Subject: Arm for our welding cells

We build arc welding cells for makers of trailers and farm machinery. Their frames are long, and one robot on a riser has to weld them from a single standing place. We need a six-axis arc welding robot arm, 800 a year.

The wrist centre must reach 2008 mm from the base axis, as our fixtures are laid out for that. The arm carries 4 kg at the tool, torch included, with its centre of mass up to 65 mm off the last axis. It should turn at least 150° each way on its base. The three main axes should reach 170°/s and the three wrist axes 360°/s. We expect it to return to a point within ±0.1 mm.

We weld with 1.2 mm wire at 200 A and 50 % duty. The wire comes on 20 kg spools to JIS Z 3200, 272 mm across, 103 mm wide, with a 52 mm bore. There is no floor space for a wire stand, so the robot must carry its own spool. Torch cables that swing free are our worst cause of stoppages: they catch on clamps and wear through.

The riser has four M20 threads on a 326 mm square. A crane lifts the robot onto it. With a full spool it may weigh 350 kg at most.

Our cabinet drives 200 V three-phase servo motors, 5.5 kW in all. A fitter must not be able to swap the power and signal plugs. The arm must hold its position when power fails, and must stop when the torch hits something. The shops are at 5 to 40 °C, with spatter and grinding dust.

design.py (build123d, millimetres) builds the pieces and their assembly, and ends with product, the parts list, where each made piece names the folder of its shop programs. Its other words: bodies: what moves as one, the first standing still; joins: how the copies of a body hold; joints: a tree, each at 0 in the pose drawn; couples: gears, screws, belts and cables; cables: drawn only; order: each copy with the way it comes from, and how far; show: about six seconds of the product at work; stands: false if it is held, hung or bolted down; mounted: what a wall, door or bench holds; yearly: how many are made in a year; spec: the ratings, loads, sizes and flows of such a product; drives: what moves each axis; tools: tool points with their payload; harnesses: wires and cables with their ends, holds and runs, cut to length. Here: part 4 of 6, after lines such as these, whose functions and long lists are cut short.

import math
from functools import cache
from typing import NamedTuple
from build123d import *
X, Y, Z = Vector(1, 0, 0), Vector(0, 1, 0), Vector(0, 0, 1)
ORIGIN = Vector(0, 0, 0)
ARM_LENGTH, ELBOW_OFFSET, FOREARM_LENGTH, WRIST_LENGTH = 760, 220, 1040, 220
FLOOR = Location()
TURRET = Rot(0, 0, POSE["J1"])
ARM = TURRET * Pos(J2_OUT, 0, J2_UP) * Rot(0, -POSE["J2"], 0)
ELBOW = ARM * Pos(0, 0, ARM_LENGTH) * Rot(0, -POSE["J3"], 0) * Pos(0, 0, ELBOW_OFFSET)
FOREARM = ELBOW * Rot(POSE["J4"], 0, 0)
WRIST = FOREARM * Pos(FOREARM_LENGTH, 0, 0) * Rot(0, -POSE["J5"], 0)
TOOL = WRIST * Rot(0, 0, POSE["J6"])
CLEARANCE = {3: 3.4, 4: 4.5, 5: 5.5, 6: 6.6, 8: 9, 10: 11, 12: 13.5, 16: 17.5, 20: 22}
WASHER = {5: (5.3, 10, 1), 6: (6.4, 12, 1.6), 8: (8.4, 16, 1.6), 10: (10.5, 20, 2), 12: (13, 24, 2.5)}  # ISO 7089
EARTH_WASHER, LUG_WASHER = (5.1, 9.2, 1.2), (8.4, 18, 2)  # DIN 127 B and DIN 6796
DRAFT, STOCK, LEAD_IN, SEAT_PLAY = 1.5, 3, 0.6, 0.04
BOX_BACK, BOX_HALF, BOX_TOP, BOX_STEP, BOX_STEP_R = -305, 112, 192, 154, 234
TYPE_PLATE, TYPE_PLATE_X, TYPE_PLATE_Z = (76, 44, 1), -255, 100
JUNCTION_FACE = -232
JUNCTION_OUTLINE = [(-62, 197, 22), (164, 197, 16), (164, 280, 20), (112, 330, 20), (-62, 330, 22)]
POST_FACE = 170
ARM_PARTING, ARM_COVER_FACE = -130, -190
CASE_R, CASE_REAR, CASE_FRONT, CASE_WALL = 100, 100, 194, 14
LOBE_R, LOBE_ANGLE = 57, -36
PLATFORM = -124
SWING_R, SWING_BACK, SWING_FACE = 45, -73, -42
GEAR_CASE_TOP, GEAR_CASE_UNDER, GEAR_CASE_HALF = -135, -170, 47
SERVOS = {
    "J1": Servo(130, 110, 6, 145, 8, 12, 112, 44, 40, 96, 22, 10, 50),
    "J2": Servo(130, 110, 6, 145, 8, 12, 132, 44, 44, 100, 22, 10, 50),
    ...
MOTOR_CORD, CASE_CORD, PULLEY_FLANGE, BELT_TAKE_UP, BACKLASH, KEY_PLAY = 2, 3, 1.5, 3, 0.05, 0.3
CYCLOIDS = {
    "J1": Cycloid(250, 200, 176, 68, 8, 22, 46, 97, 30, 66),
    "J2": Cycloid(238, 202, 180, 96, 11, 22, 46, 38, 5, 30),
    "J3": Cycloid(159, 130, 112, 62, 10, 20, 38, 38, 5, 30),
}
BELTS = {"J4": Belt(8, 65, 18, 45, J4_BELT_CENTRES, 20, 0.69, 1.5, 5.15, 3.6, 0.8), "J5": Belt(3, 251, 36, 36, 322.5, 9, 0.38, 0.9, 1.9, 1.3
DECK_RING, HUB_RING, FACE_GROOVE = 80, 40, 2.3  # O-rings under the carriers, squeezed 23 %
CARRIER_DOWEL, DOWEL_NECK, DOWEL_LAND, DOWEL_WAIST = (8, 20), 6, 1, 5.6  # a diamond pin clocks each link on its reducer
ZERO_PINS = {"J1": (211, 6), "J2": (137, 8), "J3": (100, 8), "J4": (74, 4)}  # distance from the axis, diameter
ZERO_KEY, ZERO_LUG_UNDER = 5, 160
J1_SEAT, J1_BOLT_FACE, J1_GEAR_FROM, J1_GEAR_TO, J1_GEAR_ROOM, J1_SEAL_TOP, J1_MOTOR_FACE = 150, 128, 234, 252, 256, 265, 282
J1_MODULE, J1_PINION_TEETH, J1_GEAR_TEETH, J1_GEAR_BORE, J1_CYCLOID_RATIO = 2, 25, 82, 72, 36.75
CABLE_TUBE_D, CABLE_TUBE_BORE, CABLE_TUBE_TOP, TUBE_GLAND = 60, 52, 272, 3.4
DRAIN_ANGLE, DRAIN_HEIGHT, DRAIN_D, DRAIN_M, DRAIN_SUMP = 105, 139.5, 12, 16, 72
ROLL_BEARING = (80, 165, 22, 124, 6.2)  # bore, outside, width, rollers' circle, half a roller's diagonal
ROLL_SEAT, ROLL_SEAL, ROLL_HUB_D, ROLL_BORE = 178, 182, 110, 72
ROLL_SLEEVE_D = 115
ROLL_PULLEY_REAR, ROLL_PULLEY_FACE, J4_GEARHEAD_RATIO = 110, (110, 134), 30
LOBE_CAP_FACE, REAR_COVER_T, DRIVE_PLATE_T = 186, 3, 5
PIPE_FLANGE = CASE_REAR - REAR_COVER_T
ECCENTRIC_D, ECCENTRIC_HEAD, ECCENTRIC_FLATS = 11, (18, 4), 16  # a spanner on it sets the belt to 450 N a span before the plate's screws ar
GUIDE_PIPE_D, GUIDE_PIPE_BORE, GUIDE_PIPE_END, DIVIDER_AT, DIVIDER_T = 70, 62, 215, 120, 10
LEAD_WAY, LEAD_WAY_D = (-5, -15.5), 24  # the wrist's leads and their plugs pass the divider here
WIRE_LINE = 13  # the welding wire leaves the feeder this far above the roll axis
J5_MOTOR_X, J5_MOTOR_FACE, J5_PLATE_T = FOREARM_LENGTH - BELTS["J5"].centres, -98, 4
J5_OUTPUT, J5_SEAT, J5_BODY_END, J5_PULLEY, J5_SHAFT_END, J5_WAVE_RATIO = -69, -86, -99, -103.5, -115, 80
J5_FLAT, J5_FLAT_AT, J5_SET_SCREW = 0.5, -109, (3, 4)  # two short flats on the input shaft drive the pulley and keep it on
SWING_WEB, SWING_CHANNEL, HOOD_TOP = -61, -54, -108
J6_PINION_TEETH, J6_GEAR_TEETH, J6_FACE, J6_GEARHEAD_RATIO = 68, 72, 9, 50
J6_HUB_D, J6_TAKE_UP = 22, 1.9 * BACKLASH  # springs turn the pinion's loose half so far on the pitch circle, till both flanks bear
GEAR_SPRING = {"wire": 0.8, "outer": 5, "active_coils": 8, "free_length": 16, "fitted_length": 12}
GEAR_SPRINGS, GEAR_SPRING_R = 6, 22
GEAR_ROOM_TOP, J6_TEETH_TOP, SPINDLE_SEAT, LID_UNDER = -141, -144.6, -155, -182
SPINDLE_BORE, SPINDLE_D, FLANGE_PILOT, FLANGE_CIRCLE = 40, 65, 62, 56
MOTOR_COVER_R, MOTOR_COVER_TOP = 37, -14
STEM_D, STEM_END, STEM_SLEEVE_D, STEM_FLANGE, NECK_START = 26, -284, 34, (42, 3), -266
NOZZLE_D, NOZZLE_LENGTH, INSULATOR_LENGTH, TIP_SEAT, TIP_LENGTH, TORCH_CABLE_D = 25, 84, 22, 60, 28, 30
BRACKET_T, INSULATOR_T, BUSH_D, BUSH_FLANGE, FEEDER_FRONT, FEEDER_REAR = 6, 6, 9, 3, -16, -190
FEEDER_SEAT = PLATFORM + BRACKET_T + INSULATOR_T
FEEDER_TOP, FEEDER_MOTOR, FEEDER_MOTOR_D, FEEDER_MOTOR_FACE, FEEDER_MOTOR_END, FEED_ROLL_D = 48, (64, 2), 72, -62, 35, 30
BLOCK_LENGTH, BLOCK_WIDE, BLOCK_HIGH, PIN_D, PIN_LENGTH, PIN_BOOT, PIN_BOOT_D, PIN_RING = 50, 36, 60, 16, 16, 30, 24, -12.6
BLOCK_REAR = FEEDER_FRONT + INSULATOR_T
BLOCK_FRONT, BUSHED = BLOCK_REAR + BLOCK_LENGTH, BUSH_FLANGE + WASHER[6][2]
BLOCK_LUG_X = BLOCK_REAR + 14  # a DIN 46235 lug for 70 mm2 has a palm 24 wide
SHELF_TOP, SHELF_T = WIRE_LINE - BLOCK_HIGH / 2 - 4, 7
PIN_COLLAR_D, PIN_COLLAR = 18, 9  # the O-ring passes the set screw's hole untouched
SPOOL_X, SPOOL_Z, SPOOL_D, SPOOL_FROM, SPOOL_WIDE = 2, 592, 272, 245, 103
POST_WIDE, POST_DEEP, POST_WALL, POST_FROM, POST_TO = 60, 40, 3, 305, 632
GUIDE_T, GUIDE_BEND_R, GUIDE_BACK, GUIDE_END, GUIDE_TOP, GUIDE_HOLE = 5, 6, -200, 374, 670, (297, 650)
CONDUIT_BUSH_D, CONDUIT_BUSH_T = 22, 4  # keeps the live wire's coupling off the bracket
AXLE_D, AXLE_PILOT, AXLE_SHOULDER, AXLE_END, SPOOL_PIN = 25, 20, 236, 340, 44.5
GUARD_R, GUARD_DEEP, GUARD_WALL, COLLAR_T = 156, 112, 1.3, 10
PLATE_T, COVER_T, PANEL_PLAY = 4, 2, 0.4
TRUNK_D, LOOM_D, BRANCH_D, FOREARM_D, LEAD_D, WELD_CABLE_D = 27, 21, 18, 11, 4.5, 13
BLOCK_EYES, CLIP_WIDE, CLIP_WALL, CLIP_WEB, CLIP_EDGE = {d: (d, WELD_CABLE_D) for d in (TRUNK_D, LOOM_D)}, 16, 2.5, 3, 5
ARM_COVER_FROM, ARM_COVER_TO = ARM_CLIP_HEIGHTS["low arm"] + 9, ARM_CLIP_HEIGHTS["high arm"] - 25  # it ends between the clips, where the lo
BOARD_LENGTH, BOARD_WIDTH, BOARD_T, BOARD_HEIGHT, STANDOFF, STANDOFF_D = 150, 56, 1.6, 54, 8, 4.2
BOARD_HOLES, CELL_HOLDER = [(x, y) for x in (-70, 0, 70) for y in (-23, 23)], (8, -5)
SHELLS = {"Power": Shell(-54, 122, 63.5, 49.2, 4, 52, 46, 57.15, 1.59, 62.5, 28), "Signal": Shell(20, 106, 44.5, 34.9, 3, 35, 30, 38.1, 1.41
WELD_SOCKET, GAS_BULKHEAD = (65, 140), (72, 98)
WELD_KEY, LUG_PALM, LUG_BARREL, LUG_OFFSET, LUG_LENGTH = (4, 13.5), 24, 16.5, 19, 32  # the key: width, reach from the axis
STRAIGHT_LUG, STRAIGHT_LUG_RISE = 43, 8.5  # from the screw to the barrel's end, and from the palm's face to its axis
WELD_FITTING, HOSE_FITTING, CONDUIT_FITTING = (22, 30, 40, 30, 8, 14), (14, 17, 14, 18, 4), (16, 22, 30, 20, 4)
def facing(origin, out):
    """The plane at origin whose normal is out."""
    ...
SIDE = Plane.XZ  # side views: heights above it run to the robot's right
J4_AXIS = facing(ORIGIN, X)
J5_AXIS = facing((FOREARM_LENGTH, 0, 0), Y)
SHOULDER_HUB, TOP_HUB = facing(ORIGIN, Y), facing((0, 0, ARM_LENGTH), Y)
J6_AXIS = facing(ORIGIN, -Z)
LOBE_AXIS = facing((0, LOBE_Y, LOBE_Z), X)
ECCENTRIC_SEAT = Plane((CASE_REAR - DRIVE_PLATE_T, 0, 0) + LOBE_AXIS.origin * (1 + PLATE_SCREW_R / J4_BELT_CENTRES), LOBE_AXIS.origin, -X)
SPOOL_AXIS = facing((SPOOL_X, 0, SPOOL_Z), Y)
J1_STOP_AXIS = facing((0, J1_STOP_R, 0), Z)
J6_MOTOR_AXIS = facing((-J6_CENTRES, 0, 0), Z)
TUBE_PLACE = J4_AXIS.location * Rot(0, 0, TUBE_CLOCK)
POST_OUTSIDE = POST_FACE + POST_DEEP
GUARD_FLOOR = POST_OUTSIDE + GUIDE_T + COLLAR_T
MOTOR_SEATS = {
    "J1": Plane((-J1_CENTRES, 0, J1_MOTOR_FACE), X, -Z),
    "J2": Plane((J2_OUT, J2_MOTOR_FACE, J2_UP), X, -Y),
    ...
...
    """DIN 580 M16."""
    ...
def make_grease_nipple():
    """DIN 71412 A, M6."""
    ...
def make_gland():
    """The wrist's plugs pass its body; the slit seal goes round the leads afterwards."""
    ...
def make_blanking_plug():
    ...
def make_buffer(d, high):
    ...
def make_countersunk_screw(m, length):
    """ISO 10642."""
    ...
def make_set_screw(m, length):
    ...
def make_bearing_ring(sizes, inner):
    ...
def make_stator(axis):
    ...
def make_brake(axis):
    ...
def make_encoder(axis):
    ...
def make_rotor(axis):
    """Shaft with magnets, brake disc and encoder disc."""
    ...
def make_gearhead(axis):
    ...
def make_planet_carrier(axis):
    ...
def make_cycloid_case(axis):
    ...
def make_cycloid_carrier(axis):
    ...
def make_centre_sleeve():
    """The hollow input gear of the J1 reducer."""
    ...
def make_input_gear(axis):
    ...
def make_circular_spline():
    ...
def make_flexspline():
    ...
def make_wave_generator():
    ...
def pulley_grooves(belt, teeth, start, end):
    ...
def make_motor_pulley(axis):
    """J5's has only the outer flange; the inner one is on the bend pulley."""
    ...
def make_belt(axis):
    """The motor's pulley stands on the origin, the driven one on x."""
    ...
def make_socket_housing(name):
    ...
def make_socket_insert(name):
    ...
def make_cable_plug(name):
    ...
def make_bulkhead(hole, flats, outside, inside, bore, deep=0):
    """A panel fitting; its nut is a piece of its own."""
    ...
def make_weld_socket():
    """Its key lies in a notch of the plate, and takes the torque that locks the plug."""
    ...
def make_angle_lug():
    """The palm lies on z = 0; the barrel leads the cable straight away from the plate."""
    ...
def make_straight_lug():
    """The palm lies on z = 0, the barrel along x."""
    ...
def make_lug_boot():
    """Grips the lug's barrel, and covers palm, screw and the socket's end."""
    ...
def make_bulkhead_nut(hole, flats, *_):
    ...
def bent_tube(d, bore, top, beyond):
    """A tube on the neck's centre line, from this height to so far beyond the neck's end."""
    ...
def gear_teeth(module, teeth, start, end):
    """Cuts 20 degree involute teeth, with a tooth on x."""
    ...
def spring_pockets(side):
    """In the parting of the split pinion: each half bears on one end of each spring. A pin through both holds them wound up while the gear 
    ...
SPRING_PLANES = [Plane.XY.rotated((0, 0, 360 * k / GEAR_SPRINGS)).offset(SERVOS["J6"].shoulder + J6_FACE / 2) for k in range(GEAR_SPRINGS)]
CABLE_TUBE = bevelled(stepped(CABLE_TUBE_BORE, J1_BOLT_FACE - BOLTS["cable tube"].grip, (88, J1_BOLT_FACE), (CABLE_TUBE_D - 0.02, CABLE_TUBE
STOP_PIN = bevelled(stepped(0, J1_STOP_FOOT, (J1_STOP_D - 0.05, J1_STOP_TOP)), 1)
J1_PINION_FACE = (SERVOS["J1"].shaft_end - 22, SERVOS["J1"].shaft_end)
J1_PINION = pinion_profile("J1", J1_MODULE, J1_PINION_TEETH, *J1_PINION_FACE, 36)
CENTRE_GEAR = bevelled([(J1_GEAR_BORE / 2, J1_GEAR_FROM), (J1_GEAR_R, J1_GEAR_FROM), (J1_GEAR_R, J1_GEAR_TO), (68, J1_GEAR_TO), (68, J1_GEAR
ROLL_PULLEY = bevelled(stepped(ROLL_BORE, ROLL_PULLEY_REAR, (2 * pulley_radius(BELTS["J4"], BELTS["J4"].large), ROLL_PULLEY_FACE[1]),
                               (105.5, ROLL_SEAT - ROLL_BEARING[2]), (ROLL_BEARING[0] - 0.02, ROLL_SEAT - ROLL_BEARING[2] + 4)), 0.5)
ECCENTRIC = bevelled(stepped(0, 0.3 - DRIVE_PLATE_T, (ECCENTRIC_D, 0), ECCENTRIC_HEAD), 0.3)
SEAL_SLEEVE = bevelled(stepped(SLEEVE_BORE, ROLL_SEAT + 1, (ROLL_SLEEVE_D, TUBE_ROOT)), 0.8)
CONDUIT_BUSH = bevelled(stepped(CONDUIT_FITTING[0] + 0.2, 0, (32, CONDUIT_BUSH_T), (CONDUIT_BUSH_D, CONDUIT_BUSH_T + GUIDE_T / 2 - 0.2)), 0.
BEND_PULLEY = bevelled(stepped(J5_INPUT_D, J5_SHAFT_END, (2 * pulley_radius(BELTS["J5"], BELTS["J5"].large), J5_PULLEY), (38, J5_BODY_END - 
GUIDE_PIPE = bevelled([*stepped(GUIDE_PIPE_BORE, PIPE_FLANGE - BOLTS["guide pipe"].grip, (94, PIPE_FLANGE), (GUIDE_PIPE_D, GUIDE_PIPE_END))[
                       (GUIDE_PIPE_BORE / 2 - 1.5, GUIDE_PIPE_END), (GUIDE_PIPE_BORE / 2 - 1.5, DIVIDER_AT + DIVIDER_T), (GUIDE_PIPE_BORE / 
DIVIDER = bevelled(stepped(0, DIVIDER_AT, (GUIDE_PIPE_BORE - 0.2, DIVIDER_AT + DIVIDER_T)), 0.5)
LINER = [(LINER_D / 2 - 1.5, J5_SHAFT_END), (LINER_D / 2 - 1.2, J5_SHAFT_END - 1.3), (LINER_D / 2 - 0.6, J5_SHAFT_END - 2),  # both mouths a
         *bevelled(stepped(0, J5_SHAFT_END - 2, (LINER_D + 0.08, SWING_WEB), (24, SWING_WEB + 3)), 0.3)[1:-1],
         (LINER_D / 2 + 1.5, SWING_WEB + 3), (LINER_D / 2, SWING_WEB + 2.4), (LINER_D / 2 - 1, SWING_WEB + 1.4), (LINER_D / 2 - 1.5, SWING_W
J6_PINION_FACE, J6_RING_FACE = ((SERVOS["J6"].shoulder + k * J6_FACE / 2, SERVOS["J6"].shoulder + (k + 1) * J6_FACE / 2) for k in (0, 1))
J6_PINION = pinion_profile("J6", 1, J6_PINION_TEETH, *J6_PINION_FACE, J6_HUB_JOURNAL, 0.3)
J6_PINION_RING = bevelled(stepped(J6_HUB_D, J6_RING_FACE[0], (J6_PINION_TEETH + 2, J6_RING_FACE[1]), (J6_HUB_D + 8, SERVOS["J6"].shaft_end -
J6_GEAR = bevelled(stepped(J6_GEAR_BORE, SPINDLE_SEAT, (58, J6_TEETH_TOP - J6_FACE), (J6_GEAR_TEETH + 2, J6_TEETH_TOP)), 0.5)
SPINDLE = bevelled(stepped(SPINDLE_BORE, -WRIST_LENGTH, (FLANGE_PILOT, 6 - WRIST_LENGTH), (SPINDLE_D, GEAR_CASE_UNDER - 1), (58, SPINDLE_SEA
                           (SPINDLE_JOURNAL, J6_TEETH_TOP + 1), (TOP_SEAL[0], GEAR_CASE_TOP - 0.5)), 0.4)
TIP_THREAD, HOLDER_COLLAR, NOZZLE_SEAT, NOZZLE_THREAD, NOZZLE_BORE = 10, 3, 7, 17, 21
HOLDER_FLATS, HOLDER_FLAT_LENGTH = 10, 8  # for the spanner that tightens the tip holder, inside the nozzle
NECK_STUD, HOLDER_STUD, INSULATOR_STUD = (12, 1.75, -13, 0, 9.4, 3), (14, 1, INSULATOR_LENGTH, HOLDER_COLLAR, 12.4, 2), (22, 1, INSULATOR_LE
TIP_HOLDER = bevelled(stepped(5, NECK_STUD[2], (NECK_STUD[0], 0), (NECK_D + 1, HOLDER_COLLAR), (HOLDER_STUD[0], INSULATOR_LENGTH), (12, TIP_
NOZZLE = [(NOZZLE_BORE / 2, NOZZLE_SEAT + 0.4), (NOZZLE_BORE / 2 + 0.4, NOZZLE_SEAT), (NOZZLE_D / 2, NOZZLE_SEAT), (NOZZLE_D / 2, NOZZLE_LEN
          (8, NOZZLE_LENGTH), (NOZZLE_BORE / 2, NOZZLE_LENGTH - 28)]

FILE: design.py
SPOOL_AXLE = bevelled(stepped(0, POST_OUTSIDE + 1, (AXLE_PILOT - 0.2, POST_OUTSIDE + GUIDE_T), (70, GUARD_FLOOR), (32, AXLE_SHOULDER), (AXLE_D - SEAT_PLAY, AXLE_END)))

CABLE_TUBE_HOLES = [cleared("cable tube", BOLTS["cable tube"].grip, 0)]
STOP_PIN_HOLES = [tapped("J1 stop", place=J1_STOP_AXIS)]
CENTRE_GEAR_HOLES = [cleared("centre gear")]
ECCENTRIC_CUTS = [pocket("spanner flat", Plane.XY, -0.3, 1, oblong(side * ECCENTRIC_FLATS / 2, side * 15, -12, 12, 3.4), 5) for side in (-1, 1)]
ECCENTRIC_HOLES = [cleared("eccentric", BOLTS["eccentric"].grip, 0, ECCENTRIC_SEAT)._replace(d=5.1)]
ROLL_PULLEY_HOLES = [cleared("roll pulley", BOLTS["roll pulley"].grip, ROLL_BEARING[2], J4_AXIS)]
GUIDE_PIPE_HOLES = [cleared("guide pipe", BOLTS["guide pipe"].grip, 0, J4_AXIS),
                    drilled("hole for the divider's screw", X, [DIVIDER_SCREW.offset(0.4).origin], CLEARANCE[4], 5)._replace(sink=9.8)]

GUIDE_PIPE_CUTS = [pocket("flat beside the harness clip", Plane.XY, PIPE_FLANGE + 0.5, -1, oblong(-70, ELBOW_CLIP.points[1].Y + CLIP_EDGE + 1, -40, 40, 11), 6)]
DIVIDER_HOLES = [threaded("divider's screw", X, [DIVIDER_SCREW.offset(-3.7).origin], 4, 9.5)]
DIVIDER_CUTS = [face("opening for " + name, facing((y, z, 0), Z), DIVIDER_AT - 0.5, 1, d, DIVIDER_T + 1)
                for name, y, z, d in (("the torch cable", 0, WIRE_LINE, TORCH_CABLE_D), ("the wrist's leads", *LEAD_WAY, LEAD_WAY_D))]
SPINDLE_CUTS = [threaded("tool screws", -Z, ring(J6_AXIS, WRIST_LENGTH, FLANGE_CIRCLE, 8, 22.5), 4, 9), reamed("dowel hole", -Z, [FLANGE_DOWEL], 4, 6)]
SPINDLE_HOLES = [drilled("hole for the zeroing key", X, [Vector(SPINDLE_D / 2, 0, LID_UNDER - 9)], ZERO_KEY, 4)]
J6_PINION_CUTS, J6_RING_CUTS = spring_pockets(1), spring_pockets(-1)
TIP_HOLDER_CUTS = [pocket("spanner flat", Plane.XY, TIP_SEAT - HOLDER_FLAT_LENGTH, 1, oblong(side * HOLDER_FLATS / 2, side * 15, -12, 12, 3.4), HOLDER_FLAT_LENGTH + 1) for side in (-1, 1)]
TIP_HOLDER_HOLES = [drilled("gas way round the liner", -Z, [Z * NECK_STUD[2]], 6.5, 51),
                    *(drilled("gas holes", way, [way * 6 + Z * (INSULATOR_LENGTH + 14)], 2.5, 13) for way in (X, Y))]
AXLE_HOLES = [tapped("axle", COLLAR_T, SPOOL_AXIS), tapped("guard", COLLAR_T, SPOOL_AXIS), tapped("spool brake", place=SPOOL_AXIS)]


def make_cable_tube():
    with BuildPart() as tube:
        revolved(CABLE_TUBE)
        machine(*CABLE_TUBE_HOLES)
    return tube.part


def make_stop_pin():
    with BuildPart() as pin:
        revolved(STOP_PIN)
        machine(*STOP_PIN_HOLES)
    return pin.part


def make_belt_eccentric():
    """Turns about its screw in a cross slot of the J4 drive plate."""
    with BuildPart() as eccentric:
        revolved(ECCENTRIC)
        machine(*ECCENTRIC_CUTS, *ECCENTRIC_HOLES)
    return eccentric.part


def make_j1_pinion():
    with BuildPart() as pinion:
        revolved(J1_PINION)
        gear_teeth(J1_MODULE, J1_PINION_TEETH, *J1_PINION_FACE)
        keyway(SERVOS["J1"])
    return pinion.part


def make_centre_gear():
    with BuildPart() as gear:
        revolved(CENTRE_GEAR)
        gear_teeth(J1_MODULE, J1_GEAR_TEETH, J1_GEAR_FROM, J1_GEAR_TO)
        machine(*CENTRE_GEAR_HOLES)
    return gear.part


def make_roll_pulley():
    with BuildPart() as pulley:
        revolved(ROLL_PULLEY)
        pulley_grooves(BELTS["J4"], BELTS["J4"].large, *ROLL_PULLEY_FACE)
        machine(*ROLL_PULLEY_HOLES)
    return pulley.part


def make_bend_pulley():
    with BuildPart() as pulley:
        revolved(BEND_PULLEY)
        pulley_grooves(BELTS["J5"], BELTS["J5"].large, J5_SHAFT_END, J5_PULLEY)
        for flat in J5_FLATS:
            post(flat, [(0, 0)], J5_SET_SCREW[0], 0, 8, Mode.SUBTRACT)
    return pulley.part


def make_guide_pipe():
    with BuildPart() as pipe:
        revolved(GUIDE_PIPE)
        machine(*GUIDE_PIPE_CUTS, *GUIDE_PIPE_HOLES)
    return pipe.part


def make_divider():
    with BuildPart() as divider:
        revolved(DIVIDER)
        machine(*DIVIDER_CUTS, *DIVIDER_HOLES)
    return divider.part


def make_cable_liner():
    with BuildPart() as liner:
        revolved(LINER)
    return liner.part


def make_j6_pinion():
    with BuildPart() as pinion:
        revolved(J6_PINION)
        gear_teeth(1, J6_PINION_TEETH, *J6_PINION_FACE)
        keyway(SERVOS["J6"])
        machine(*J6_PINION_CUTS)
    return pinion.part


def make_j6_pinion_ring():
    """The loose half of the split pinion."""
    with BuildPart() as half:
        revolved(J6_PINION_RING)
        gear_teeth(1, J6_PINION_TEETH, *J6_RING_FACE)
        machine(*J6_RING_CUTS)
    return half.part


def make_gear_spring():
    return make_ring(GEAR_SPRING["outer"] - 2 * GEAR_SPRING["wire"], GEAR_SPRING["outer"], GEAR_SPRING["fitted_length"])


def make_seal_sleeve():
    """The hardened and ground land of the J4 seal, to DIN 3760."""
    with BuildPart() as sleeve:
        revolved(SEAL_SLEEVE)
    return sleeve.part


def make_conduit_bush():
    with BuildPart() as bush:
        revolved(CONDUIT_BUSH)
    return bush.part


def make_j6_gear():
    with BuildPart() as gear:
        revolved(J6_GEAR)
        gear_teeth(1, J6_GEAR_TEETH, J6_TEETH_TOP - J6_FACE, J6_TEETH_TOP)
    return gear.part


def make_spindle():
    """Tool flange: pilot 62, 8 x M4 on 56, dowel 4."""
    with BuildPart() as spindle:
        revolved(SPINDLE)
        machine(*SPINDLE_CUTS, *SPINDLE_HOLES)
    return spindle.part


def thread_relief(d, _, end, shoulder, root, wide):
    revolved(oblong(root / 2, d / 2 + 0.1, *sorted((shoulder, shoulder + math.copysign(wide, end - shoulder)))), mode=Mode.SUBTRACT)


def make_tip_holder():
    with BuildPart() as holder:
        revolved(TIP_HOLDER)
        post(Plane.XY, [(0, 0)], 6, TIP_SEAT - TIP_THREAD, TIP_SEAT, Mode.SUBTRACT)
        thread_relief(*NECK_STUD)
        thread_relief(*HOLDER_STUD)
        machine(*TIP_HOLDER_CUTS, *TIP_HOLDER_HOLES)
    return holder.part


def make_nozzle():
    with BuildPart() as nozzle:
        revolved(NOZZLE)
        post(Plane.XY, [(0, 0)], INSULATOR_STUD[0], 0, NOZZLE_SEAT + NOZZLE_THREAD, Mode.SUBTRACT)
    return nozzle.part


def make_spool_axle():
    with BuildPart() as axle:
        revolved(SPOOL_AXLE)
        machine(*AXLE_HOLES)
    return axle.part


# ---- Laser-cut plates and covers


def slots(name, plane, angle, start, end):
    """Slots for these screws, along which a belt is tensioned."""
    with BuildSketch() as sketch:
        with Locations(*flat_places(name, plane)):
            SlotCenterToCenter(BELT_TAKE_UP, CLEARANCE[BOLTS[name].m], rotation=angle)
    extruded(sketch.sketch, plane, start, end, Mode.SUBTRACT)


CONNECTOR_PLATE_HOLES = [tapped(f"{name} socket", PLATE_T) for name in SHELLS]


def make_connector_plate():
    start = BOX_BACK - PLATE_T
    with BuildPart() as plate:
        extruded(oblong(8 - BOX_HALF, BOX_HALF - 8, 5, BOX_TOP - 10, 8), Plane.YZ, start, BOX_BACK)
        for s in SHELLS.values():
            post(Plane.YZ, [(s.y, s.z)], s.rear + PANEL_PLAY, start, BOX_BACK, Mode.SUBTRACT)
        for places, d in (([WELD_SOCKET], WELD_FITTING[0] + PANEL_PLAY), ([GAS_BULKHEAD], HOSE_FITTING[0] + PANEL_PLAY), (flat_places("board", Plane.YZ), STANDOFF_D)):
            post(Plane.YZ, places, d, start, BOX_BACK, Mode.SUBTRACT)
        half = (WELD_KEY[0] + PANEL_PLAY) / 2
        extruded(oblong(0, WELD_KEY[1] + PANEL_PLAY, -half, half), WELD_SEAT, -PLATE_T, 0, Mode.SUBTRACT)  # notch for the weld socket's key
        plain_holes("connector plate")
        machine(*CONNECTOR_PLATE_HOLES)
    return plate.part


def make_bottom_cover():
    with BuildPart() as cover:
        post(Plane.XY, [(0, 0)], 372, 9 - COVER_T, 9)
        plain_holes("bottom cover")
    return cover.part


JUNCTION_COVER_HOLES = [tapped("loom clip", PLATE_T)]


def make_junction_cover():
    with BuildPart() as cover:
        extruded([*JUNCTION_OUTLINE[:3], (130, 313, 10), (130, 362, 8), (62, 362, 8), (62, 330, 8), JUNCTION_OUTLINE[4]], SIDE, -JUNCTION_FACE, PLATE_T - JUNCTION_FACE)
        plain_holes("junction cover")
        machine(*JUNCTION_COVER_HOLES)
    return cover.part


def make_arm_cover():
    with BuildPart() as cover:
        extruded([(-109, ARM_COVER_FROM, 8), (84, ARM_COVER_FROM, 8), (77, 410, 300), (78, ARM_COVER_TO, 8), (-83, ARM_COVER_TO, 8), (-103, 415, 300)],
                 SIDE, -ARM_COVER_FACE, COVER_T - ARM_COVER_FACE)
        plain_holes("arm cover")
    return cover.part


def make_seal_retainer():
    with BuildPart() as cover:
        revolved(oblong(ROLL_SLEEVE_D / 2 + 2, CASE_R - 4, CASE_FRONT, CASE_FRONT + PLATE_T), J4_AXIS)
        post(facing(J4_ZERO, X), [(0, 0)], ZERO_PINS["J4"][1] + 1, CASE_FRONT, CASE_FRONT + PLATE_T, Mode.SUBTRACT)
        plain_holes("seal ring")
    return cover.part


def make_lobe_cap():
    with BuildPart() as cap:
        post(LOBE_AXIS, [(0, 0)], 60, LOBE_CAP_FACE, LOBE_CAP_FACE + PLATE_T)
        plain_holes("lobe cap")
    return cap.part


REAR_COVER_HOLES = [tapped(name, REAR_COVER_T) for name in ("guide pipe", "cover clip", "forearm clip")]


def make_rear_cover():
    r = CASE_R - 0.5
    with BuildPart() as cover:
        extruded([(-r, CASE_R - 4, 8), around(0, 0, r), *((y, z, 40) for y, z in polar(r + 1, [LOBE_ANGLE])), around(0, 0, r)], Plane.YZ, PIPE_FLANGE, CASE_REAR)
        post(LOBE_AXIS, [(0, 0)], 2 * LOBE_R + BELT_TAKE_UP + 1, PIPE_FLANGE, CASE_REAR, Mode.SUBTRACT)
        post(J4_AXIS, [(0, 0)], GUIDE_PIPE_D + 0.4, PIPE_FLANGE, CASE_REAR, Mode.SUBTRACT)
        plain_holes("rear cover")
        plain_holes("elbow clip")
        machine(*REAR_COVER_HOLES)
    return cover.part


def make_j4_drive_plate():
    start = CASE_REAR - DRIVE_PLATE_T
    with BuildPart() as plate:
        revolved(oblong(SERVOS["J4"].pilot / 2 + 0.1, LOBE_R + 1, start, CASE_REAR), LOBE_AXIS)
        post(ECCENTRIC_SEAT, [(0, 0)], ECCENTRIC_D + 12, -DRIVE_PLATE_T, 0)  # ear
        with BuildSketch() as slot:
            SlotCenterToCenter(BELT_TAKE_UP, ECCENTRIC_D + 0.3, rotation=90)
        extruded(slot.sketch, ECCENTRIC_SEAT, -DRIVE_PLATE_T, 0, Mode.SUBTRACT)
        plain_holes("J4 gearhead")
        slots("drive plate", Plane.YZ, LOBE_ANGLE, start, CASE_REAR)
    return plate.part


MOTOR_PLATE_HOLES = [tapped("J5 motor", J5_PLATE_T)]


def make_j5_motor_plate():
    start, end = -J5_MOTOR_FACE, J5_PLATE_T - J5_MOTOR_FACE
    with BuildPart() as plate:
        extruded(oblong(J5_MOTOR_X - 33, J5_MOTOR_X + 33, -50, 50, 8), SIDE, start, end)
        post(SIDE, [(J5_MOTOR_X, 0)], SERVOS["J5"].pilot + 0.2, start, end, Mode.SUBTRACT)
        slots("J5 plate", SIDE, 0, start, end)
        machine(*MOTOR_PLATE_HOLES)
    return plate.part


def make_swing_cover():
    low = HOOD_TOP + 0.5
    with BuildPart() as cover:
        extruded([(5 - SWING_R, low, 4), (SWING_R - 5, low, 4), (SWING_R - 8, -70, 150), around(0, 0, SWING_R - 2), (8 - SWING_R, -70, 150)], SIDE, -SWING_FACE - COVER_T, -SWING_FACE)
        plain_holes("swing cover")
    return cover.part


BRACKET_RELIEF, BRACKET_RELIEF_D = (-82, 88), 60  # keeps the edge off the lead that rises from the J3 motor's plug
BRACKET_HOLES = [tapped("gas valve", BRACKET_T), tapped("branch clip", BRACKET_T)]


def make_feeder_bracket():
    with BuildPart() as bracket:
        extruded(oblong(-205, 74, -34, 70, 10), Plane.XY, PLATFORM, PLATFORM + BRACKET_T)
        post(Plane.XY, flat_places("feeder", Plane.XY), BUSH_D, PLATFORM, FEEDER_SEAT, Mode.SUBTRACT)  # for the bushes round the live screws
        post(Plane.XY, [BRACKET_RELIEF], BRACKET_RELIEF_D, PLATFORM, FEEDER_SEAT, Mode.SUBTRACT)
        plain_holes("bracket")
        machine(*BRACKET_HOLES)
    return bracket.part


def make_feeder_insulator():
    with BuildPart() as plate:
        extruded(oblong(-170, -65, -32, 56, 6), Plane.XY, FEEDER_SEAT - INSULATOR_T, FEEDER_SEAT)
        plain_holes("feeder")
    return plate.part


def make_block_insulator():
    with BuildPart() as plate:
        extruded(oblong(-BLOCK_WIDE / 2 - 2, BLOCK_WIDE / 2 + 2, WIRE_LINE - BLOCK_HIGH / 2 - 2, WIRE_LINE + BLOCK_HIGH / 2 + 2, 3), Plane.YZ, FEEDER_FRONT, BLOCK_REAR)
        post(Plane.YZ, [(0, WIRE_LINE)], 5, FEEDER_FRONT, BLOCK_REAR, Mode.SUBTRACT)
        plain_holes("current block")
    return plate.part


def make_type_plate():
    long, high, thick = TYPE_PLATE
    with BuildPart() as plate:
        extruded(oblong(-long / 2, long / 2, -high / 2, high / 2, 2), Plane.XY, 0, thick)
    return plate.part


# The guide bracket seen from the side, from its bend forward, and from behind, from its bend outward
GUIDE_LEG = [(-150, SPOOL_Z + 3, 20), (-60, SPOOL_Z - 38, 20), (SPOOL_X + 36, SPOOL_Z - 38, 10), (SPOOL_X + 36, SPOOL_Z + 38, 10), (-60, SPOOL_Z + 38, 20), (-150, GUIDE_TOP, 20)]
GUIDE_EAR = [(GUIDE_END, GUIDE_TOP, 16), (GUIDE_END, SPOOL_Z + 3, 16)]
GUIDE_WINDOW = oblong(322, GUIDE_END - 14, SPOOL_Z + 17, GUIDE_TOP - 16, 8)


def make_guide_bracket():
    inside, outside = POST_OUTSIDE + GUIDE_T, GUIDE_BACK - GUIDE_T
    with BuildPart() as bracket:
        extruded([(60, POST_OUTSIDE), (60, inside), (GUIDE_BACK, inside, GUIDE_BEND_R), (GUIDE_BACK, GUIDE_END), (outside, GUIDE_END), (outside, POST_OUTSIDE, GUIDE_BEND_R + GUIDE_T)],
                 Plane.XY, SPOOL_Z - 50, GUIDE_TOP)
        extruded([*GUIDE_LEG, (outside, GUIDE_TOP), (outside, SPOOL_Z + 3)], SIDE, -GUIDE_END, -POST_OUTSIDE, Mode.INTERSECT)
        extruded([*GUIDE_EAR, (inside + 30, SPOOL_Z + 3), (inside + 30, 500), (POST_OUTSIDE, 500), (POST_OUTSIDE, GUIDE_TOP)], Plane.YZ, outside, 60, Mode.INTERSECT)
        extruded(GUIDE_WINDOW, Plane.YZ, outside, GUIDE_BACK, Mode.SUBTRACT)
        post(Plane.YZ, [GUIDE_HOLE], CONDUIT_BUSH_D + PANEL_PLAY, outside, GUIDE_BACK, Mode.SUBTRACT)
        post(SPOOL_AXIS, [(0, 0)], AXLE_PILOT, POST_OUTSIDE, inside, Mode.SUBTRACT)
        plain_holes("axle")
    return bracket.part


# ---- Other made pieces

POST_HOLES = [*(drilled("ways for the screws' heads", b.out, [p + b.out * (POST_DEEP - POST_WALL) for p in b.heads()], 15, POST_WALL + 1) for b in (BOLTS["post"], BOLTS["axle"])),
              cleared("post", POST_WALL, 0), cleared("axle", BOLTS["axle"].grip, GUIDE_T)]


def make_spool_post():
    with BuildPart() as tube:
        with BuildSketch(Plane.XY.offset(POST_FROM)):
            with Locations((SPOOL_X, POST_FACE + POST_DEEP / 2)):
                RectangleRounded(POST_WIDE, POST_DEEP, 2 * POST_WALL)
                RectangleRounded(POST_WIDE - 2 * POST_WALL, POST_DEEP - 2 * POST_WALL, POST_WALL, mode=Mode.SUBTRACT)
        extrude(amount=POST_TO - POST_FROM)
        machine(*POST_HOLES)
    return tube.part


def guard_profile(inset, deep=GUARD_DEEP):
    """The guard's outside, or a face so far inside it."""
    side = GUARD_R - 6 - inset
    return [(0, inset), (125 - 0.4 * inset, inset, 10 - inset), (side, 24 + 0.4 * inset, 20 - inset), (side + 6 * (deep - 24) / (GUARD_DEEP - 24), deep), (0, deep)]


GUARD_HOLES = [drilled("hole for the axle", -Z, [ORIGIN], 32.5, 3), cleared("guard", place=SPOOL_AXIS.offset(GUARD_FLOOR)),
               drilled("outlet for the wire", -X, [SPOOL_AXIS.offset(GUARD_FLOOR).to_local_coords(Vector(SPOOL_X - GUARD_R, *GUIDE_HOLE) + Z * 16)], 48, 45)]


def make_spool_guard():
    with BuildPart() as guard:
        revolved(guard_profile(0))
        revolved(guard_profile(GUARD_WALL), mode=Mode.SUBTRACT)
        machine(*GUARD_HOLES)
    return guard.part


BLOCK_CUTS = [
    reamed("socket of the power pin", X, [PIN_SEAT.origin], PIN_D, PIN_LENGTH + 4),
    reamed("seat of the pin's collar", X, [PIN_SEAT.origin], PIN_COLLAR_D, PIN_COLLAR + 0.3),
    drilled("way for the wire", X, [PIN_SEAT.origin], 4, BLOCK_LENGTH - 12),
    *(drilled(note, -X, [Vector(BLOCK_REAR, 0, WIRE_LINE)], d, depth) for note, d, depth in (("funnel for the wire", 3.5, 0.5), ("close guide, which keeps the gas in", 1.5, 13))),
    cleared("current block", INSULATOR_T + BLOCK_LENGTH, INSULATOR_T)._replace(d=BUSH_D), tapped("block lug"),
    threaded("gas port", -Y, [GAS_PORT.origin], 5, (BLOCK_WIDE - PIN_D) / 2, True),
    threaded("set screw", -Y, [PIN_SCREW.origin], 6, (BLOCK_WIDE - PIN_COLLAR_D) / 2, True),
]


def make_current_block():
    with BuildPart() as block:
        extruded(oblong(-BLOCK_WIDE / 2, BLOCK_WIDE / 2, WIRE_LINE - BLOCK_HIGH / 2, WIRE_LINE + BLOCK_HIGH / 2), Plane.YZ, BLOCK_REAR, BLOCK_FRONT)
        machine(*BLOCK_CUTS)
    return block.part


BLOCK_COVER_WALL, BLOCK_COVER_DRAFT, BLOCK_COVER_FRONT, BLOCK_COVER_TOP = 2.5, 1, BLOCK_FRONT + 16, FEEDER_TOP + 1


def block_cover_form(inset, mode=Mode.ADD):
    """The box, and the sleeve round the lug's barrel."""
    drafted(oblong(FEEDER_FRONT + 0.3 + inset, BLOCK_COVER_FRONT - inset, inset - 41, 24 - inset, 5 - inset), Plane.XY.offset(SHELF_TOP), BLOCK_COVER_TOP - SHELF_TOP - inset,
            taper=BLOCK_COVER_DRAFT, edge=3 - inset, mode=mode)
    y, half = -BLOCK_WIDE / 2 - STRAIGHT_LUG_RISE, 11.5 - inset
    drafted(oblong(BLOCK_LUG_X - half, BLOCK_LUG_X + half, y - half, y + half, half - 1), Plane.XY.offset(BLOCK_COVER_TOP - 3), 15, taper=BLOCK_COVER_DRAFT, mode=mode)


def block_cover_outside():
    with BuildPart() as outside:
        block_cover_form(0)
        for x, y in flat_places("block cover", Plane.XY):  # feet
            drafted(oblong(min(x - 5, 0), max(x + 5, 0), y - 5.5, y + 5.5, 2), Plane.XY.offset(SHELF_TOP), BOLTS["block cover"].grip)
    return outside.part


def make_block_cover():
    """Shuts in the live block with its lug and fittings; it slides down the welding cable like a boot."""
    wall, r = BLOCK_COVER_WALL, PIN_BOOT_D / 2 + 0.5
    lintel = BLOCK_COVER_TOP - wall - 1
    with BuildPart() as cover:
        add(block_cover_outside())
        block_cover_form(wall, Mode.SUBTRACT)
        extruded([(-21.4, SHELF_TOP), (21.4, SHELF_TOP), (20.2, lintel), (-20.2, lintel)], Plane.YZ, FEEDER_FRONT, BLOCK_REAR + 1, Mode.SUBTRACT)  # round the insulator
        extruded([(-r - 1, SHELF_TOP), (r + 1, SHELF_TOP), around(0, WIRE_LINE, r)], Plane.YZ, BLOCK_COVER_FRONT - 2 * wall, BLOCK_COVER_FRONT, Mode.SUBTRACT)  # round the boot
        plain_holes("block cover")
    return cover.part


def clip_block(bundle):
    high, pitch, boss = bundle / 2 + CLIP_WALL, clip_pitch(bundle), CLIP_EDGE + 0.5
    with BuildPart() as block:
        drafted(mirrored([around(pitch, 0, boss), (pitch - 11, CLIP_WIDE / 2, 6), (11, CLIP_WIDE / 2, 6), around(0, 0, boss)]), Plane.XY.offset(high), 0, high, taper=1)
    return block.part


def clip_grooves(bundle):
    """The bundles' beds, with flared mouths."""
    half = CLIP_WIDE / 2
    with BuildPart() as grooves:
        for (x, z), d in clip_eyes(bundle):
            revolved(mirrored([(d / 2, half - 2.5, 4), (d / 2 + 1.2, half + 0.5), (0, half + 0.5)]), facing((x, 0, z), Y))
    return grooves.part


@cache
def make_clip_half(bundle):
    """Two make a split block: the first screw stands on the origin, the bundles run along y."""
    high, pitch, half = bundle / 2 + CLIP_WALL, clip_pitch(bundle), CLIP_WIDE / 2
    with BuildPart() as hollow:
        drafted(oblong(CLIP_EDGE + 0.5, pitch - CLIP_EDGE - 0.5, 3 - half, half - 3, 2), Plane.XY, high - 7, taper=1)
        for centre, d in clip_eyes(bundle):
            post(SIDE, [centre], d + 4, -half, half, Mode.SUBTRACT)
    with BuildPart() as clip:
        add(clip_block(bundle))
        add([clip_grooves(bundle), hollow.part], mode=Mode.SUBTRACT)
        with Locations((0, 0, high / 2), (pitch, 0, high / 2)):
            Cone(CLEARANCE[5] / 2 + 0.2, CLEARANCE[5] / 2, high, mode=Mode.SUBTRACT)
    return clip.part


def make_neck_liner():
    with BuildPart() as liner:
        bent_tube(4, 1.8, -WRIST_LENGTH - 1, TIP_SEAT - 7)  # a close-wound coil that leads the wire to the tip, drawn as a tube
        extruded(oblong(-4, 4, -2.2, 2.2, 1), Plane.XY, NECK_START - 6, NECK_START)  # crimped nipple; the gas passes its flats
        post(Plane.XY, [(0, 0)], 1.8, NECK_START - 6, NECK_START, Mode.SUBTRACT)
    return liner.part


def make_cable_hood():
    """Leads the torch cable into the spindle, and covers the J6 motor's leads."""
    sleeve, wall = SPINDLE_BORE / 2 + 2, 2.5
    with BuildPart() as hood:
        drafted(oblong(-44, 32, SWING_FACE + 0.3, 33, 8), Plane.XY.offset(GEAR_CASE_TOP), HOOD_TOP - GEAR_CASE_TOP, taper=0, edge=3)
        extruded(oblong(-44 + wall, 32 - wall, SWING_FACE + 0.3 + wall, 33 - wall, 6), Plane.XY, GEAR_CASE_TOP, HOOD_TOP - wall, Mode.SUBTRACT)
        extruded(oblong(-17, 17, SWING_FACE, -30), Plane.XY, GEAR_CASE_TOP, HOOD_TOP - 4, Mode.SUBTRACT)
        for x, y in flat_places("hood", Plane.XY):  # feet
            extruded(oblong(x - 8, x + 6, y - 8, y + 6, 2), Plane.XY, GEAR_CASE_TOP, GEAR_CASE_TOP + BOLTS["hood"].grip)
        revolved([(0, GEAR_CASE_TOP), (sleeve + wall, GEAR_CASE_TOP), (sleeve + wall, HOOD_TOP + 2, 10), (sleeve + 8, HOOD_TOP + 14, 1), (0, HOOD_TOP + 14)])
        revolved([(0, GEAR_CASE_TOP), (sleeve, GEAR_CASE_TOP), (sleeve, HOOD_TOP + 3, 12), (sleeve + 5, HOOD_TOP + 14), (0, HOOD_TOP + 14)], mode=Mode.SUBTRACT)
        post(J6_MOTOR_AXIS, [(0, 0)], 2 * MOTOR_COVER_R + 4, GEAR_CASE_TOP, HOOD_TOP, Mode.SUBTRACT)
        post(Plane.XY, flat_places("motor cover", Plane.XY), 19, GEAR_CASE_TOP, GEAR_CASE_TOP + 17, Mode.SUBTRACT)
        plain_holes("hood")
    return hood.part


def make_battery_board():
    with BuildPart() as board:
        extruded(oblong(-BOARD_LENGTH / 2, BOARD_LENGTH / 2, -BOARD_WIDTH / 2, BOARD_WIDTH / 2), Plane.XY, 0, BOARD_T)
        post(Plane.XY, BOARD_HOLES, 3.2, 0, BOARD_T, Mode.SUBTRACT)
        post(Plane((*CELL_HOLDER, 0)), [(2.75, 6), (49.25, -6)], 2.65, 0, BOARD_T, Mode.SUBTRACT)  # pegs of the AA holder, Keystone 2460
    return board.part


# ---- Where the copies stand

LINKS = {"base": FLOOR, "turret": TURRET, "centre gear": TURRET, "J1 rotor": TURRET, "J2 rotor": TURRET, "spool": TURRET, "lower arm": ARM,
         "elbow": ELBOW, "J3 rotor": ELBOW, "J4 output": ELBOW, "J4 rotor": ELBOW, "forearm": FOREARM, "J5 input": FOREARM, "J5 rotor": FOREARM,
         "wrist": WRIST, "J6 output": WRIST, "J6 rotor": WRIST, "flange": TOOL}
MOTOR_LINKS = {"J1": "turret", "J2": "turret", "J3": "elbow", "J4": "elbow", "J5": "forearm", "J6": "wrist"}

MOTOR = {axis: LINKS[link] * MOTOR_SEATS[axis].location for axis, link in MOTOR_LINKS.items()}
REDUCER = {axis: LINKS[MOTOR_LINKS[axis]] * plane.location for axis, plane in REDUCER_SEATS.items()}
SHAFT_END = {axis: MOTOR[axis] * Pos(0, 0, s.shaft_end) for axis, s in SERVOS.items()}
ROLL_CASE, ROLL, BEND = ELBOW * J4_AXIS.location, FOREARM * J4_AXIS.location, FOREARM * J5_AXIS.location
AXLE, SPOOL, TORCH = TURRET * SPOOL_AXIS.location, TURRET * SPOOL_AXIS.offset(SPOOL_FROM).location, TOOL * NECK_END.location
HALF_TURN, OVER = Rot(0, 0, 180), Rot(180, 0, 0)

# Harness clips: the bundle, and the side of the first screw on which it lies
CLIPS = {
    "base": (TRUNK_D, Y), "well": (TRUNK_D, X), "loom": (LOOM_D, X), "low arm": (LOOM_D, -X), "high arm": (LOOM_D, -X), "elbow": (LOOM_D, Y),
    "branch": (BRANCH_D, -X), "forearm": (FOREARM_D, Y), "beam": (LEAD_D, Z), "swing": (LEAD_D, -X),
}
CLIP_NAMES = {TRUNK_D: "Trunk clip", LOOM_D: "Loom clip", BRANCH_D: "Branch clip", FOREARM_D: "Forearm clip", LEAD_D: "Lead clip"}
SCREW_SIZES = sorted({(b.m, b.length) for b in BOLTS.values()})


def clip_place(name):
    (bundle, side), b = CLIPS[name], BOLTS[f"{name} clip"]
    thick = bundle + 2 * CLIP_WALL + WASHER[5][2] if bundle in BLOCK_EYES else CLIP_T
    return LINKS[b.link] * Plane(b.heads()[0] - b.out * thick, side, b.out).location


def clip_places(bundle):
    """Each P-clip for this bundle, or both halves of each split block."""
    halves = [Location(), Pos(0, 0, bundle + 2 * CLIP_WALL) * OVER][: 1 + (bundle in BLOCK_EYES)]
    return [(name, clip_place(name) * half) for name, (d, _) in CLIPS.items() if d == bundle for half in halves]


def clip(name):
    """The copies' names in one clip."""
    bundle = CLIPS[name][0]
    return [f"{CLIP_NAMES[bundle]}-{k}" for k, (owner, _) in enumerate(clip_places(bundle), 1) if owner == name]


def screw_places(m, length):
    return [LINKS[b.link] * facing(p, b.out).location for b in BOLTS.values() if (b.m, b.length) == (m, length) for p in b.heads()]


def washer_places(name):
    b = BOLTS[name]
    return [LINKS[b.link] * facing(p, -b.out).location for p in b.heads()]


def washers(name):
    """The plain washers' names in one screw pattern."""
    m = BOLTS[name].m
    owners = [key for key in WASHERED if BOLTS[key].m == m for _ in BOLTS[key].points]
    return [f"Washer M{m}-{k}" for k, key in enumerate(owners, 1) if key == name]


def plain_washer_places(m):
    return [place for name in WASHERED if BOLTS[name].m == m for place in washer_places(name)]


def screws(name):
    """The copies' names in one screw pattern."""
    m, length = BOLTS[name][1:3]
    owners = [key for key, b in BOLTS.items() if (b.m, b.length) == (m, length) for _ in b.points]
    return [f"Screw M{m}x{length}-{k}" for k, key in enumerate(owners, 1) if key == name]


def belt_place(axis, driven):
    way = MOTOR_SEATS[axis].to_local_coords(driven.origin)
    return MOTOR[axis] * Rot(0, 0, math.degrees(math.atan2(way.Y, way.X)))


if __name__ == "__main__":
    assembly = Compound(children=[
        FLOOR * make_base(),  # Base-1
        FLOOR * make_bottom_cover(),  # Bottom cover-1
        TYPE_PLATE_SEAT * make_type_plate(),  # Type plate-1
        *[port.location * make_set_screw(DRAIN_M, DRAIN_M) for port in (J1_DRAIN, DRUM_PORT)],  # Drain plug
        *[link * plane.location * make_diamond_pin(*CARRIER_DOWEL) for plane, link in zip(DOWEL_SEATS, (FLOOR, ARM, ARM))],  # Carrier dowel
        FLOOR * make_connector_plate(),  # Connector plate-1
        BOARD_SEAT.location * make_battery_board(),  # Battery board-1
        *[BOARD_SEAT.location * Pos(x, y, -STANDOFF - PLATE_T) * make_ring(3, STANDOFF_D, STANDOFF + PLATE_T) for x, y in BOARD_HOLES],  # Standoff
        SOCKET_SEATS["Power"].location * make_socket_housing("Power"),  # Power socket-1
        SOCKET_SEATS["Power"].location * make_socket_insert("Power"),  # Power insert-1
        SOCKET_SEATS["Power"].location * make_cable_plug("Power"),  # Power plug-1
        SOCKET_SEATS["Signal"].location * make_socket_housing("Signal"),  # Signal socket-1
        SOCKET_SEATS["Signal"].location * make_socket_insert("Signal"),  # Signal insert-1
        SOCKET_SEATS["Signal"].location * make_cable_plug("Signal"),  # Signal plug-1
        WELD_SEAT.location * make_weld_socket(),  # Weld socket-1
        LUG_SEAT.location * make_angle_lug(),  # Angle lug-1
        LUG_SEAT.location * make_lug_boot(),  # Lug boot-1
        ELBOW * BLOCK_LUG_SEAT.location * make_straight_lug(),  # Straight lug-1
        WELD_SEAT.location * make_bulkhead_nut(*WELD_FITTING),  # Weld socket nut-1
        GAS_SEAT.location * make_bulkhead(*HOSE_FITTING),  # Gas bulkhead-1
        GAS_SEAT.location * make_bulkhead_nut(*HOSE_FITTING),  # Gas bulkhead nut-1
        *[place * make_ring(*EARTH_WASHER) for name in ("earth", "arm earth") for place in washer_places(name)],  # Earth lock washer
        *[washer_places(name)[0] * Pos(0, 0, WASHER[8][2]) * make_ring(*LUG_WASHER) for name in ("socket lug", "block lug")],  # Lug spring washer
        FLOOR * make_cable_tube(),  # Cable tube-1
        J1_STOP_AXIS.location * make_stop_pin(),  # Stop pin-1
        Pos(0, 0, J1_BOLT_FACE + TUBE_GLAND / 2) * make_o_ring(CABLE_TUBE_D, CASE_CORD),  # Tube O-ring-1
        Pos(0, 0, J1_SEAT - FACE_GROOVE / 2) * make_o_ring(DECK_RING, CASE_CORD),  # Deck O-ring-1
        CARRIER_SEATS["J1"].location * make_cycloid_carrier("J1"),  # J1 reducer carrier-1
        REDUCER["J1"] * make_cycloid_case("J1"),  # J1 reducer case-1
        REDUCER["J1"] * make_centre_sleeve(),  # J1 input gear-1
        TURRET * make_centre_gear(),  # Centre gear-1
        TURRET * Pos(0, 0, J1_SEAL_TOP - 8) * make_shaft_seal(CABLE_TUBE_D, 80, 8),  # J1 shaft seal-1
        TURRET * make_turret(),  # Turret-1
        TURRET * make_junction_cover(),  # Junction cover-1
        TURRET * J2_PAD.location * make_buffer(40, 22),  # J2 buffer-1
        TURRET * J2_REAR_PAD.location * make_buffer(40, 22),  # J2 buffer-2
        *[TURRET * plane.location * make_eye_bolt() for plane in EYE_SEATS],  # Eye bolt
        *[link * plane.location * make_grease_nipple() for link, planes in ((TURRET, TURRET_NIPPLES), (ARM, ARM_NIPPLES)) for plane in planes],  # Grease nipple
        MOTOR["J1"] * make_stator("J1"),  # J1 stator-1
        MOTOR["J1"] * make_brake("J1"),  # J1 brake-1
        MOTOR["J1"] * make_encoder("J1"),  # J1 encoder-1
        MOTOR["J1"] * HALF_TURN * make_rotor("J1"),  # J1 rotor-1
        MOTOR["J1"] * HALF_TURN * make_j1_pinion(),  # J1 pinion-1
        SHAFT_END["J1"] * make_end_washer(22),  # End washer 8-1
        *[MOTOR[axis] * Pos(0, 0, SERVOS[axis].pilot_high / 2) * make_o_ring(groove_floor(SERVOS[axis].pilot, MOTOR_CORD), MOTOR_CORD) for axis in CYCLOIDS],  # Motor O-ring
        REDUCER["J1"] * Pos(0, 0, CYCLOIDS["J1"].flange_to + 5) * make_o_ring(groove_floor(CYCLOIDS["J1"].body, CASE_CORD), CASE_CORD),  # J1 case O-ring-1
        REDUCER["J2"] * Pos(0, 0, CYCLOIDS["J2"].flange_to + 5) * make_o_ring(groove_floor(CYCLOIDS["J2"].body, CASE_CORD), CASE_CORD),  # J2 case O-ring-1
        REDUCER["J3"] * Pos(0, 0, CYCLOIDS["J3"].flange_to + 5) * make_o_ring(groove_floor(CYCLOIDS["J3"].body, CASE_CORD), CASE_CORD),  # J3 case O-ring-1
        MOTOR["J2"] * make_stator("J2"),  # J2 stator-1
        MOTOR["J2"] * make_brake("J2"),  # J2 brake-1
        MOTOR["J2"] * make_encoder("J2"),  # J2 encoder-1
        MOTOR["J2"] * make_rotor("J2"),  # J2 rotor-1
        MOTOR["J2"] * make_input_gear("J2"),  # J2 input gear-1
        REDUCER["J2"] * make_cycloid_case("J2"),  # J2 reducer case-1
        ARM * CARRIER_SEATS["J2"].location * make_cycloid_carrier("J2"),  # J2 reducer carrier-1
        ARM * make_lower_arm(),  # Lower arm-1
        ARM * make_arm_cover(),  # Arm cover-1
        *[ARM * CARRIER_SEATS[axis].offset(-FACE_GROOVE / 2).location * make_o_ring(HUB_RING, CASE_CORD) for axis in ("J2", "J3")],  # Hub O-ring
        ARM * CARRIER_SEATS["J3"].location * make_cycloid_carrier("J3"),  # J3 reducer carrier-1
        REDUCER["J3"] * make_cycloid_case("J3"),  # J3 reducer case-1
        MOTOR["J3"] * make_stator("J3"),  # J3 stator-1
        MOTOR["J3"] * make_brake("J3"),  # J3 brake-1
        MOTOR["J3"] * make_encoder("J3"),  # J3 encoder-1
        MOTOR["J3"] * make_rotor("J3"),  # J3 rotor-1
        MOTOR["J3"] * make_input_gear("J3"),  # J3 input gear-1
        ELBOW * make_elbow_housing(),  # Elbow housing-1
        ROLL_CASE * Pos(0, 0, ROLL_SEAT - ROLL_BEARING[2]) * make_bearing_ring(ROLL_BEARING, False),  # Roll bearing outer ring-1
        ROLL * Pos(0, 0, ROLL_SEAT - ROLL_BEARING[2]) * make_bearing_ring(ROLL_BEARING, True),  # Roll bearing inner ring-1
        ROLL_CASE * Pos(0, 0, ROLL_SEAL) * make_shaft_seal(ROLL_SLEEVE_D, 130, 12),  # J4 shaft seal-1
        ROLL * make_seal_sleeve(),  # Seal sleeve-1
        ELBOW * CORNER_PLUG.location * make_blanking_plug(),  # Blanking plug-1
        *[link * port.location * make_set_screw(6, 6) for link, port in zip((ELBOW, FOREARM, WRIST, WRIST), (J4_PORT, J5_PORT, *J6_PORTS))],  # Port plug
        ELBOW * make_seal_retainer(),  # Seal retainer-1
        ELBOW * make_lobe_cap(),  # Lobe cap-1
        ELBOW * make_rear_cover(),  # Rear cover-1
        ELBOW * make_j4_drive_plate(),  # J4 drive plate-1
        ELBOW * ECCENTRIC_SEAT.location * make_belt_eccentric(),  # Belt eccentric-1
        ROLL_CASE * make_guide_pipe(),  # Guide pipe-1
        ROLL_CASE * make_divider(),  # Divider-1
        ROLL_CASE * DIVIDER_SCREW.location * make_countersunk_screw(4, 12),  # Divider screw-1
        ROLL * make_roll_pulley(),  # Roll pulley-1
        MOTOR["J4"] * make_stator("J4"),  # J4 stator-1
        MOTOR["J4"] * make_brake("J4"),  # J4 brake-1
        MOTOR["J4"] * make_encoder("J4"),  # J4 encoder-1
        MOTOR["J4"] * make_rotor("J4"),  # J4 rotor-1
        MOTOR["J4"] * make_gearhead("J4"),  # J4 gearhead-1
        MOTOR["J4"] * make_planet_carrier("J4"),  # J4 planet carrier-1
        MOTOR["J4"] * make_motor_pulley("J4"),  # J4 motor pulley-1
        SHAFT_END["J4"] * make_end_washer(14),  # End washer 5-1
        belt_place("J4", J4_AXIS) * make_belt("J4"),  # J4 belt-1
        FOREARM * TUBE_PLACE * make_forearm_tube(),  # Forearm tube-1
        FOREARM * facing(BEAM_DOWEL - X * 5, X).location * make_dowel(),  # Dowel-1
        FOREARM * make_forearm_beam(),  # Forearm beam-1
        FOREARM * make_beam_cover(),  # Beam cover-1
        FOREARM * BEAM_GLAND.location * make_gland(),  # Cable gland-1
        FOREARM * make_j5_motor_plate(),  # J5 motor plate-1
        MOTOR["J5"] * make_stator("J5"),  # J5 stator-1
        MOTOR["J5"] * make_brake("J5"),  # J5 brake-1
        MOTOR["J5"] * make_encoder("J5"),  # J5 encoder-1
        MOTOR["J5"] * make_rotor("J5"),  # J5 rotor-1
        MOTOR["J5"] * make_motor_pulley("J5"),  # J5 motor pulley-1
        SHAFT_END["J5"] * make_end_washer(8),  # End washer 3-1
        belt_place("J5", J5_AXIS) * make_belt("J5"),  # J5 belt-1
        BEND * make_bend_pulley(),  # Bend pulley-1
        *[BEND * flat.offset(J5_SET_SCREW[1]).location * make_set_screw(*J5_SET_SCREW) for flat in J5_FLATS],  # Pulley set screw
        BEND * make_wave_generator(),  # J5 wave generator-1
        BEND * make_circular_spline(),  # J5 circular spline-1
        WRIST * SHOULDER_HUB.location * make_flexspline(),  # J5 flexspline-1
        WRIST * SHOULDER_HUB.location * make_cable_liner(),  # Cable liner-1
        WRIST * make_swing_arm(),  # Swing arm-1
        WRIST * make_swing_cover(),  # Swing cover-1
        WRIST * make_gear_case_lid(),  # Gear case lid-1
        WRIST * make_motor_cover(),  # Motor cover-1
        WRIST * make_cable_hood(),  # Cable hood-1
        MOTOR["J6"] * make_stator("J6"),  # J6 stator-1
        MOTOR["J6"] * make_brake("J6"),  # J6 brake-1
        MOTOR["J6"] * make_encoder("J6"),  # J6 encoder-1
        MOTOR["J6"] * make_rotor("J6"),  # J6 rotor-1
        MOTOR["J6"] * make_gearhead("J6"),  # J6 gearhead-1
        MOTOR["J6"] * make_planet_carrier("J6"),  # J6 planet carrier-1
        MOTOR["J6"] * make_j6_pinion(),  # J6 pinion-1
        MOTOR["J6"] * Rot(0, 0, math.degrees(2 * J6_TAKE_UP / J6_PINION_TEETH)) * make_j6_pinion_ring(),  # J6 pinion ring-1
        *[MOTOR["J6"] * plane.location * facing((GEAR_SPRING_R, -GEAR_SPRING["fitted_length"] / 2, 0), Y).location * make_gear_spring() for plane in SPRING_PLANES],  # Gear spring
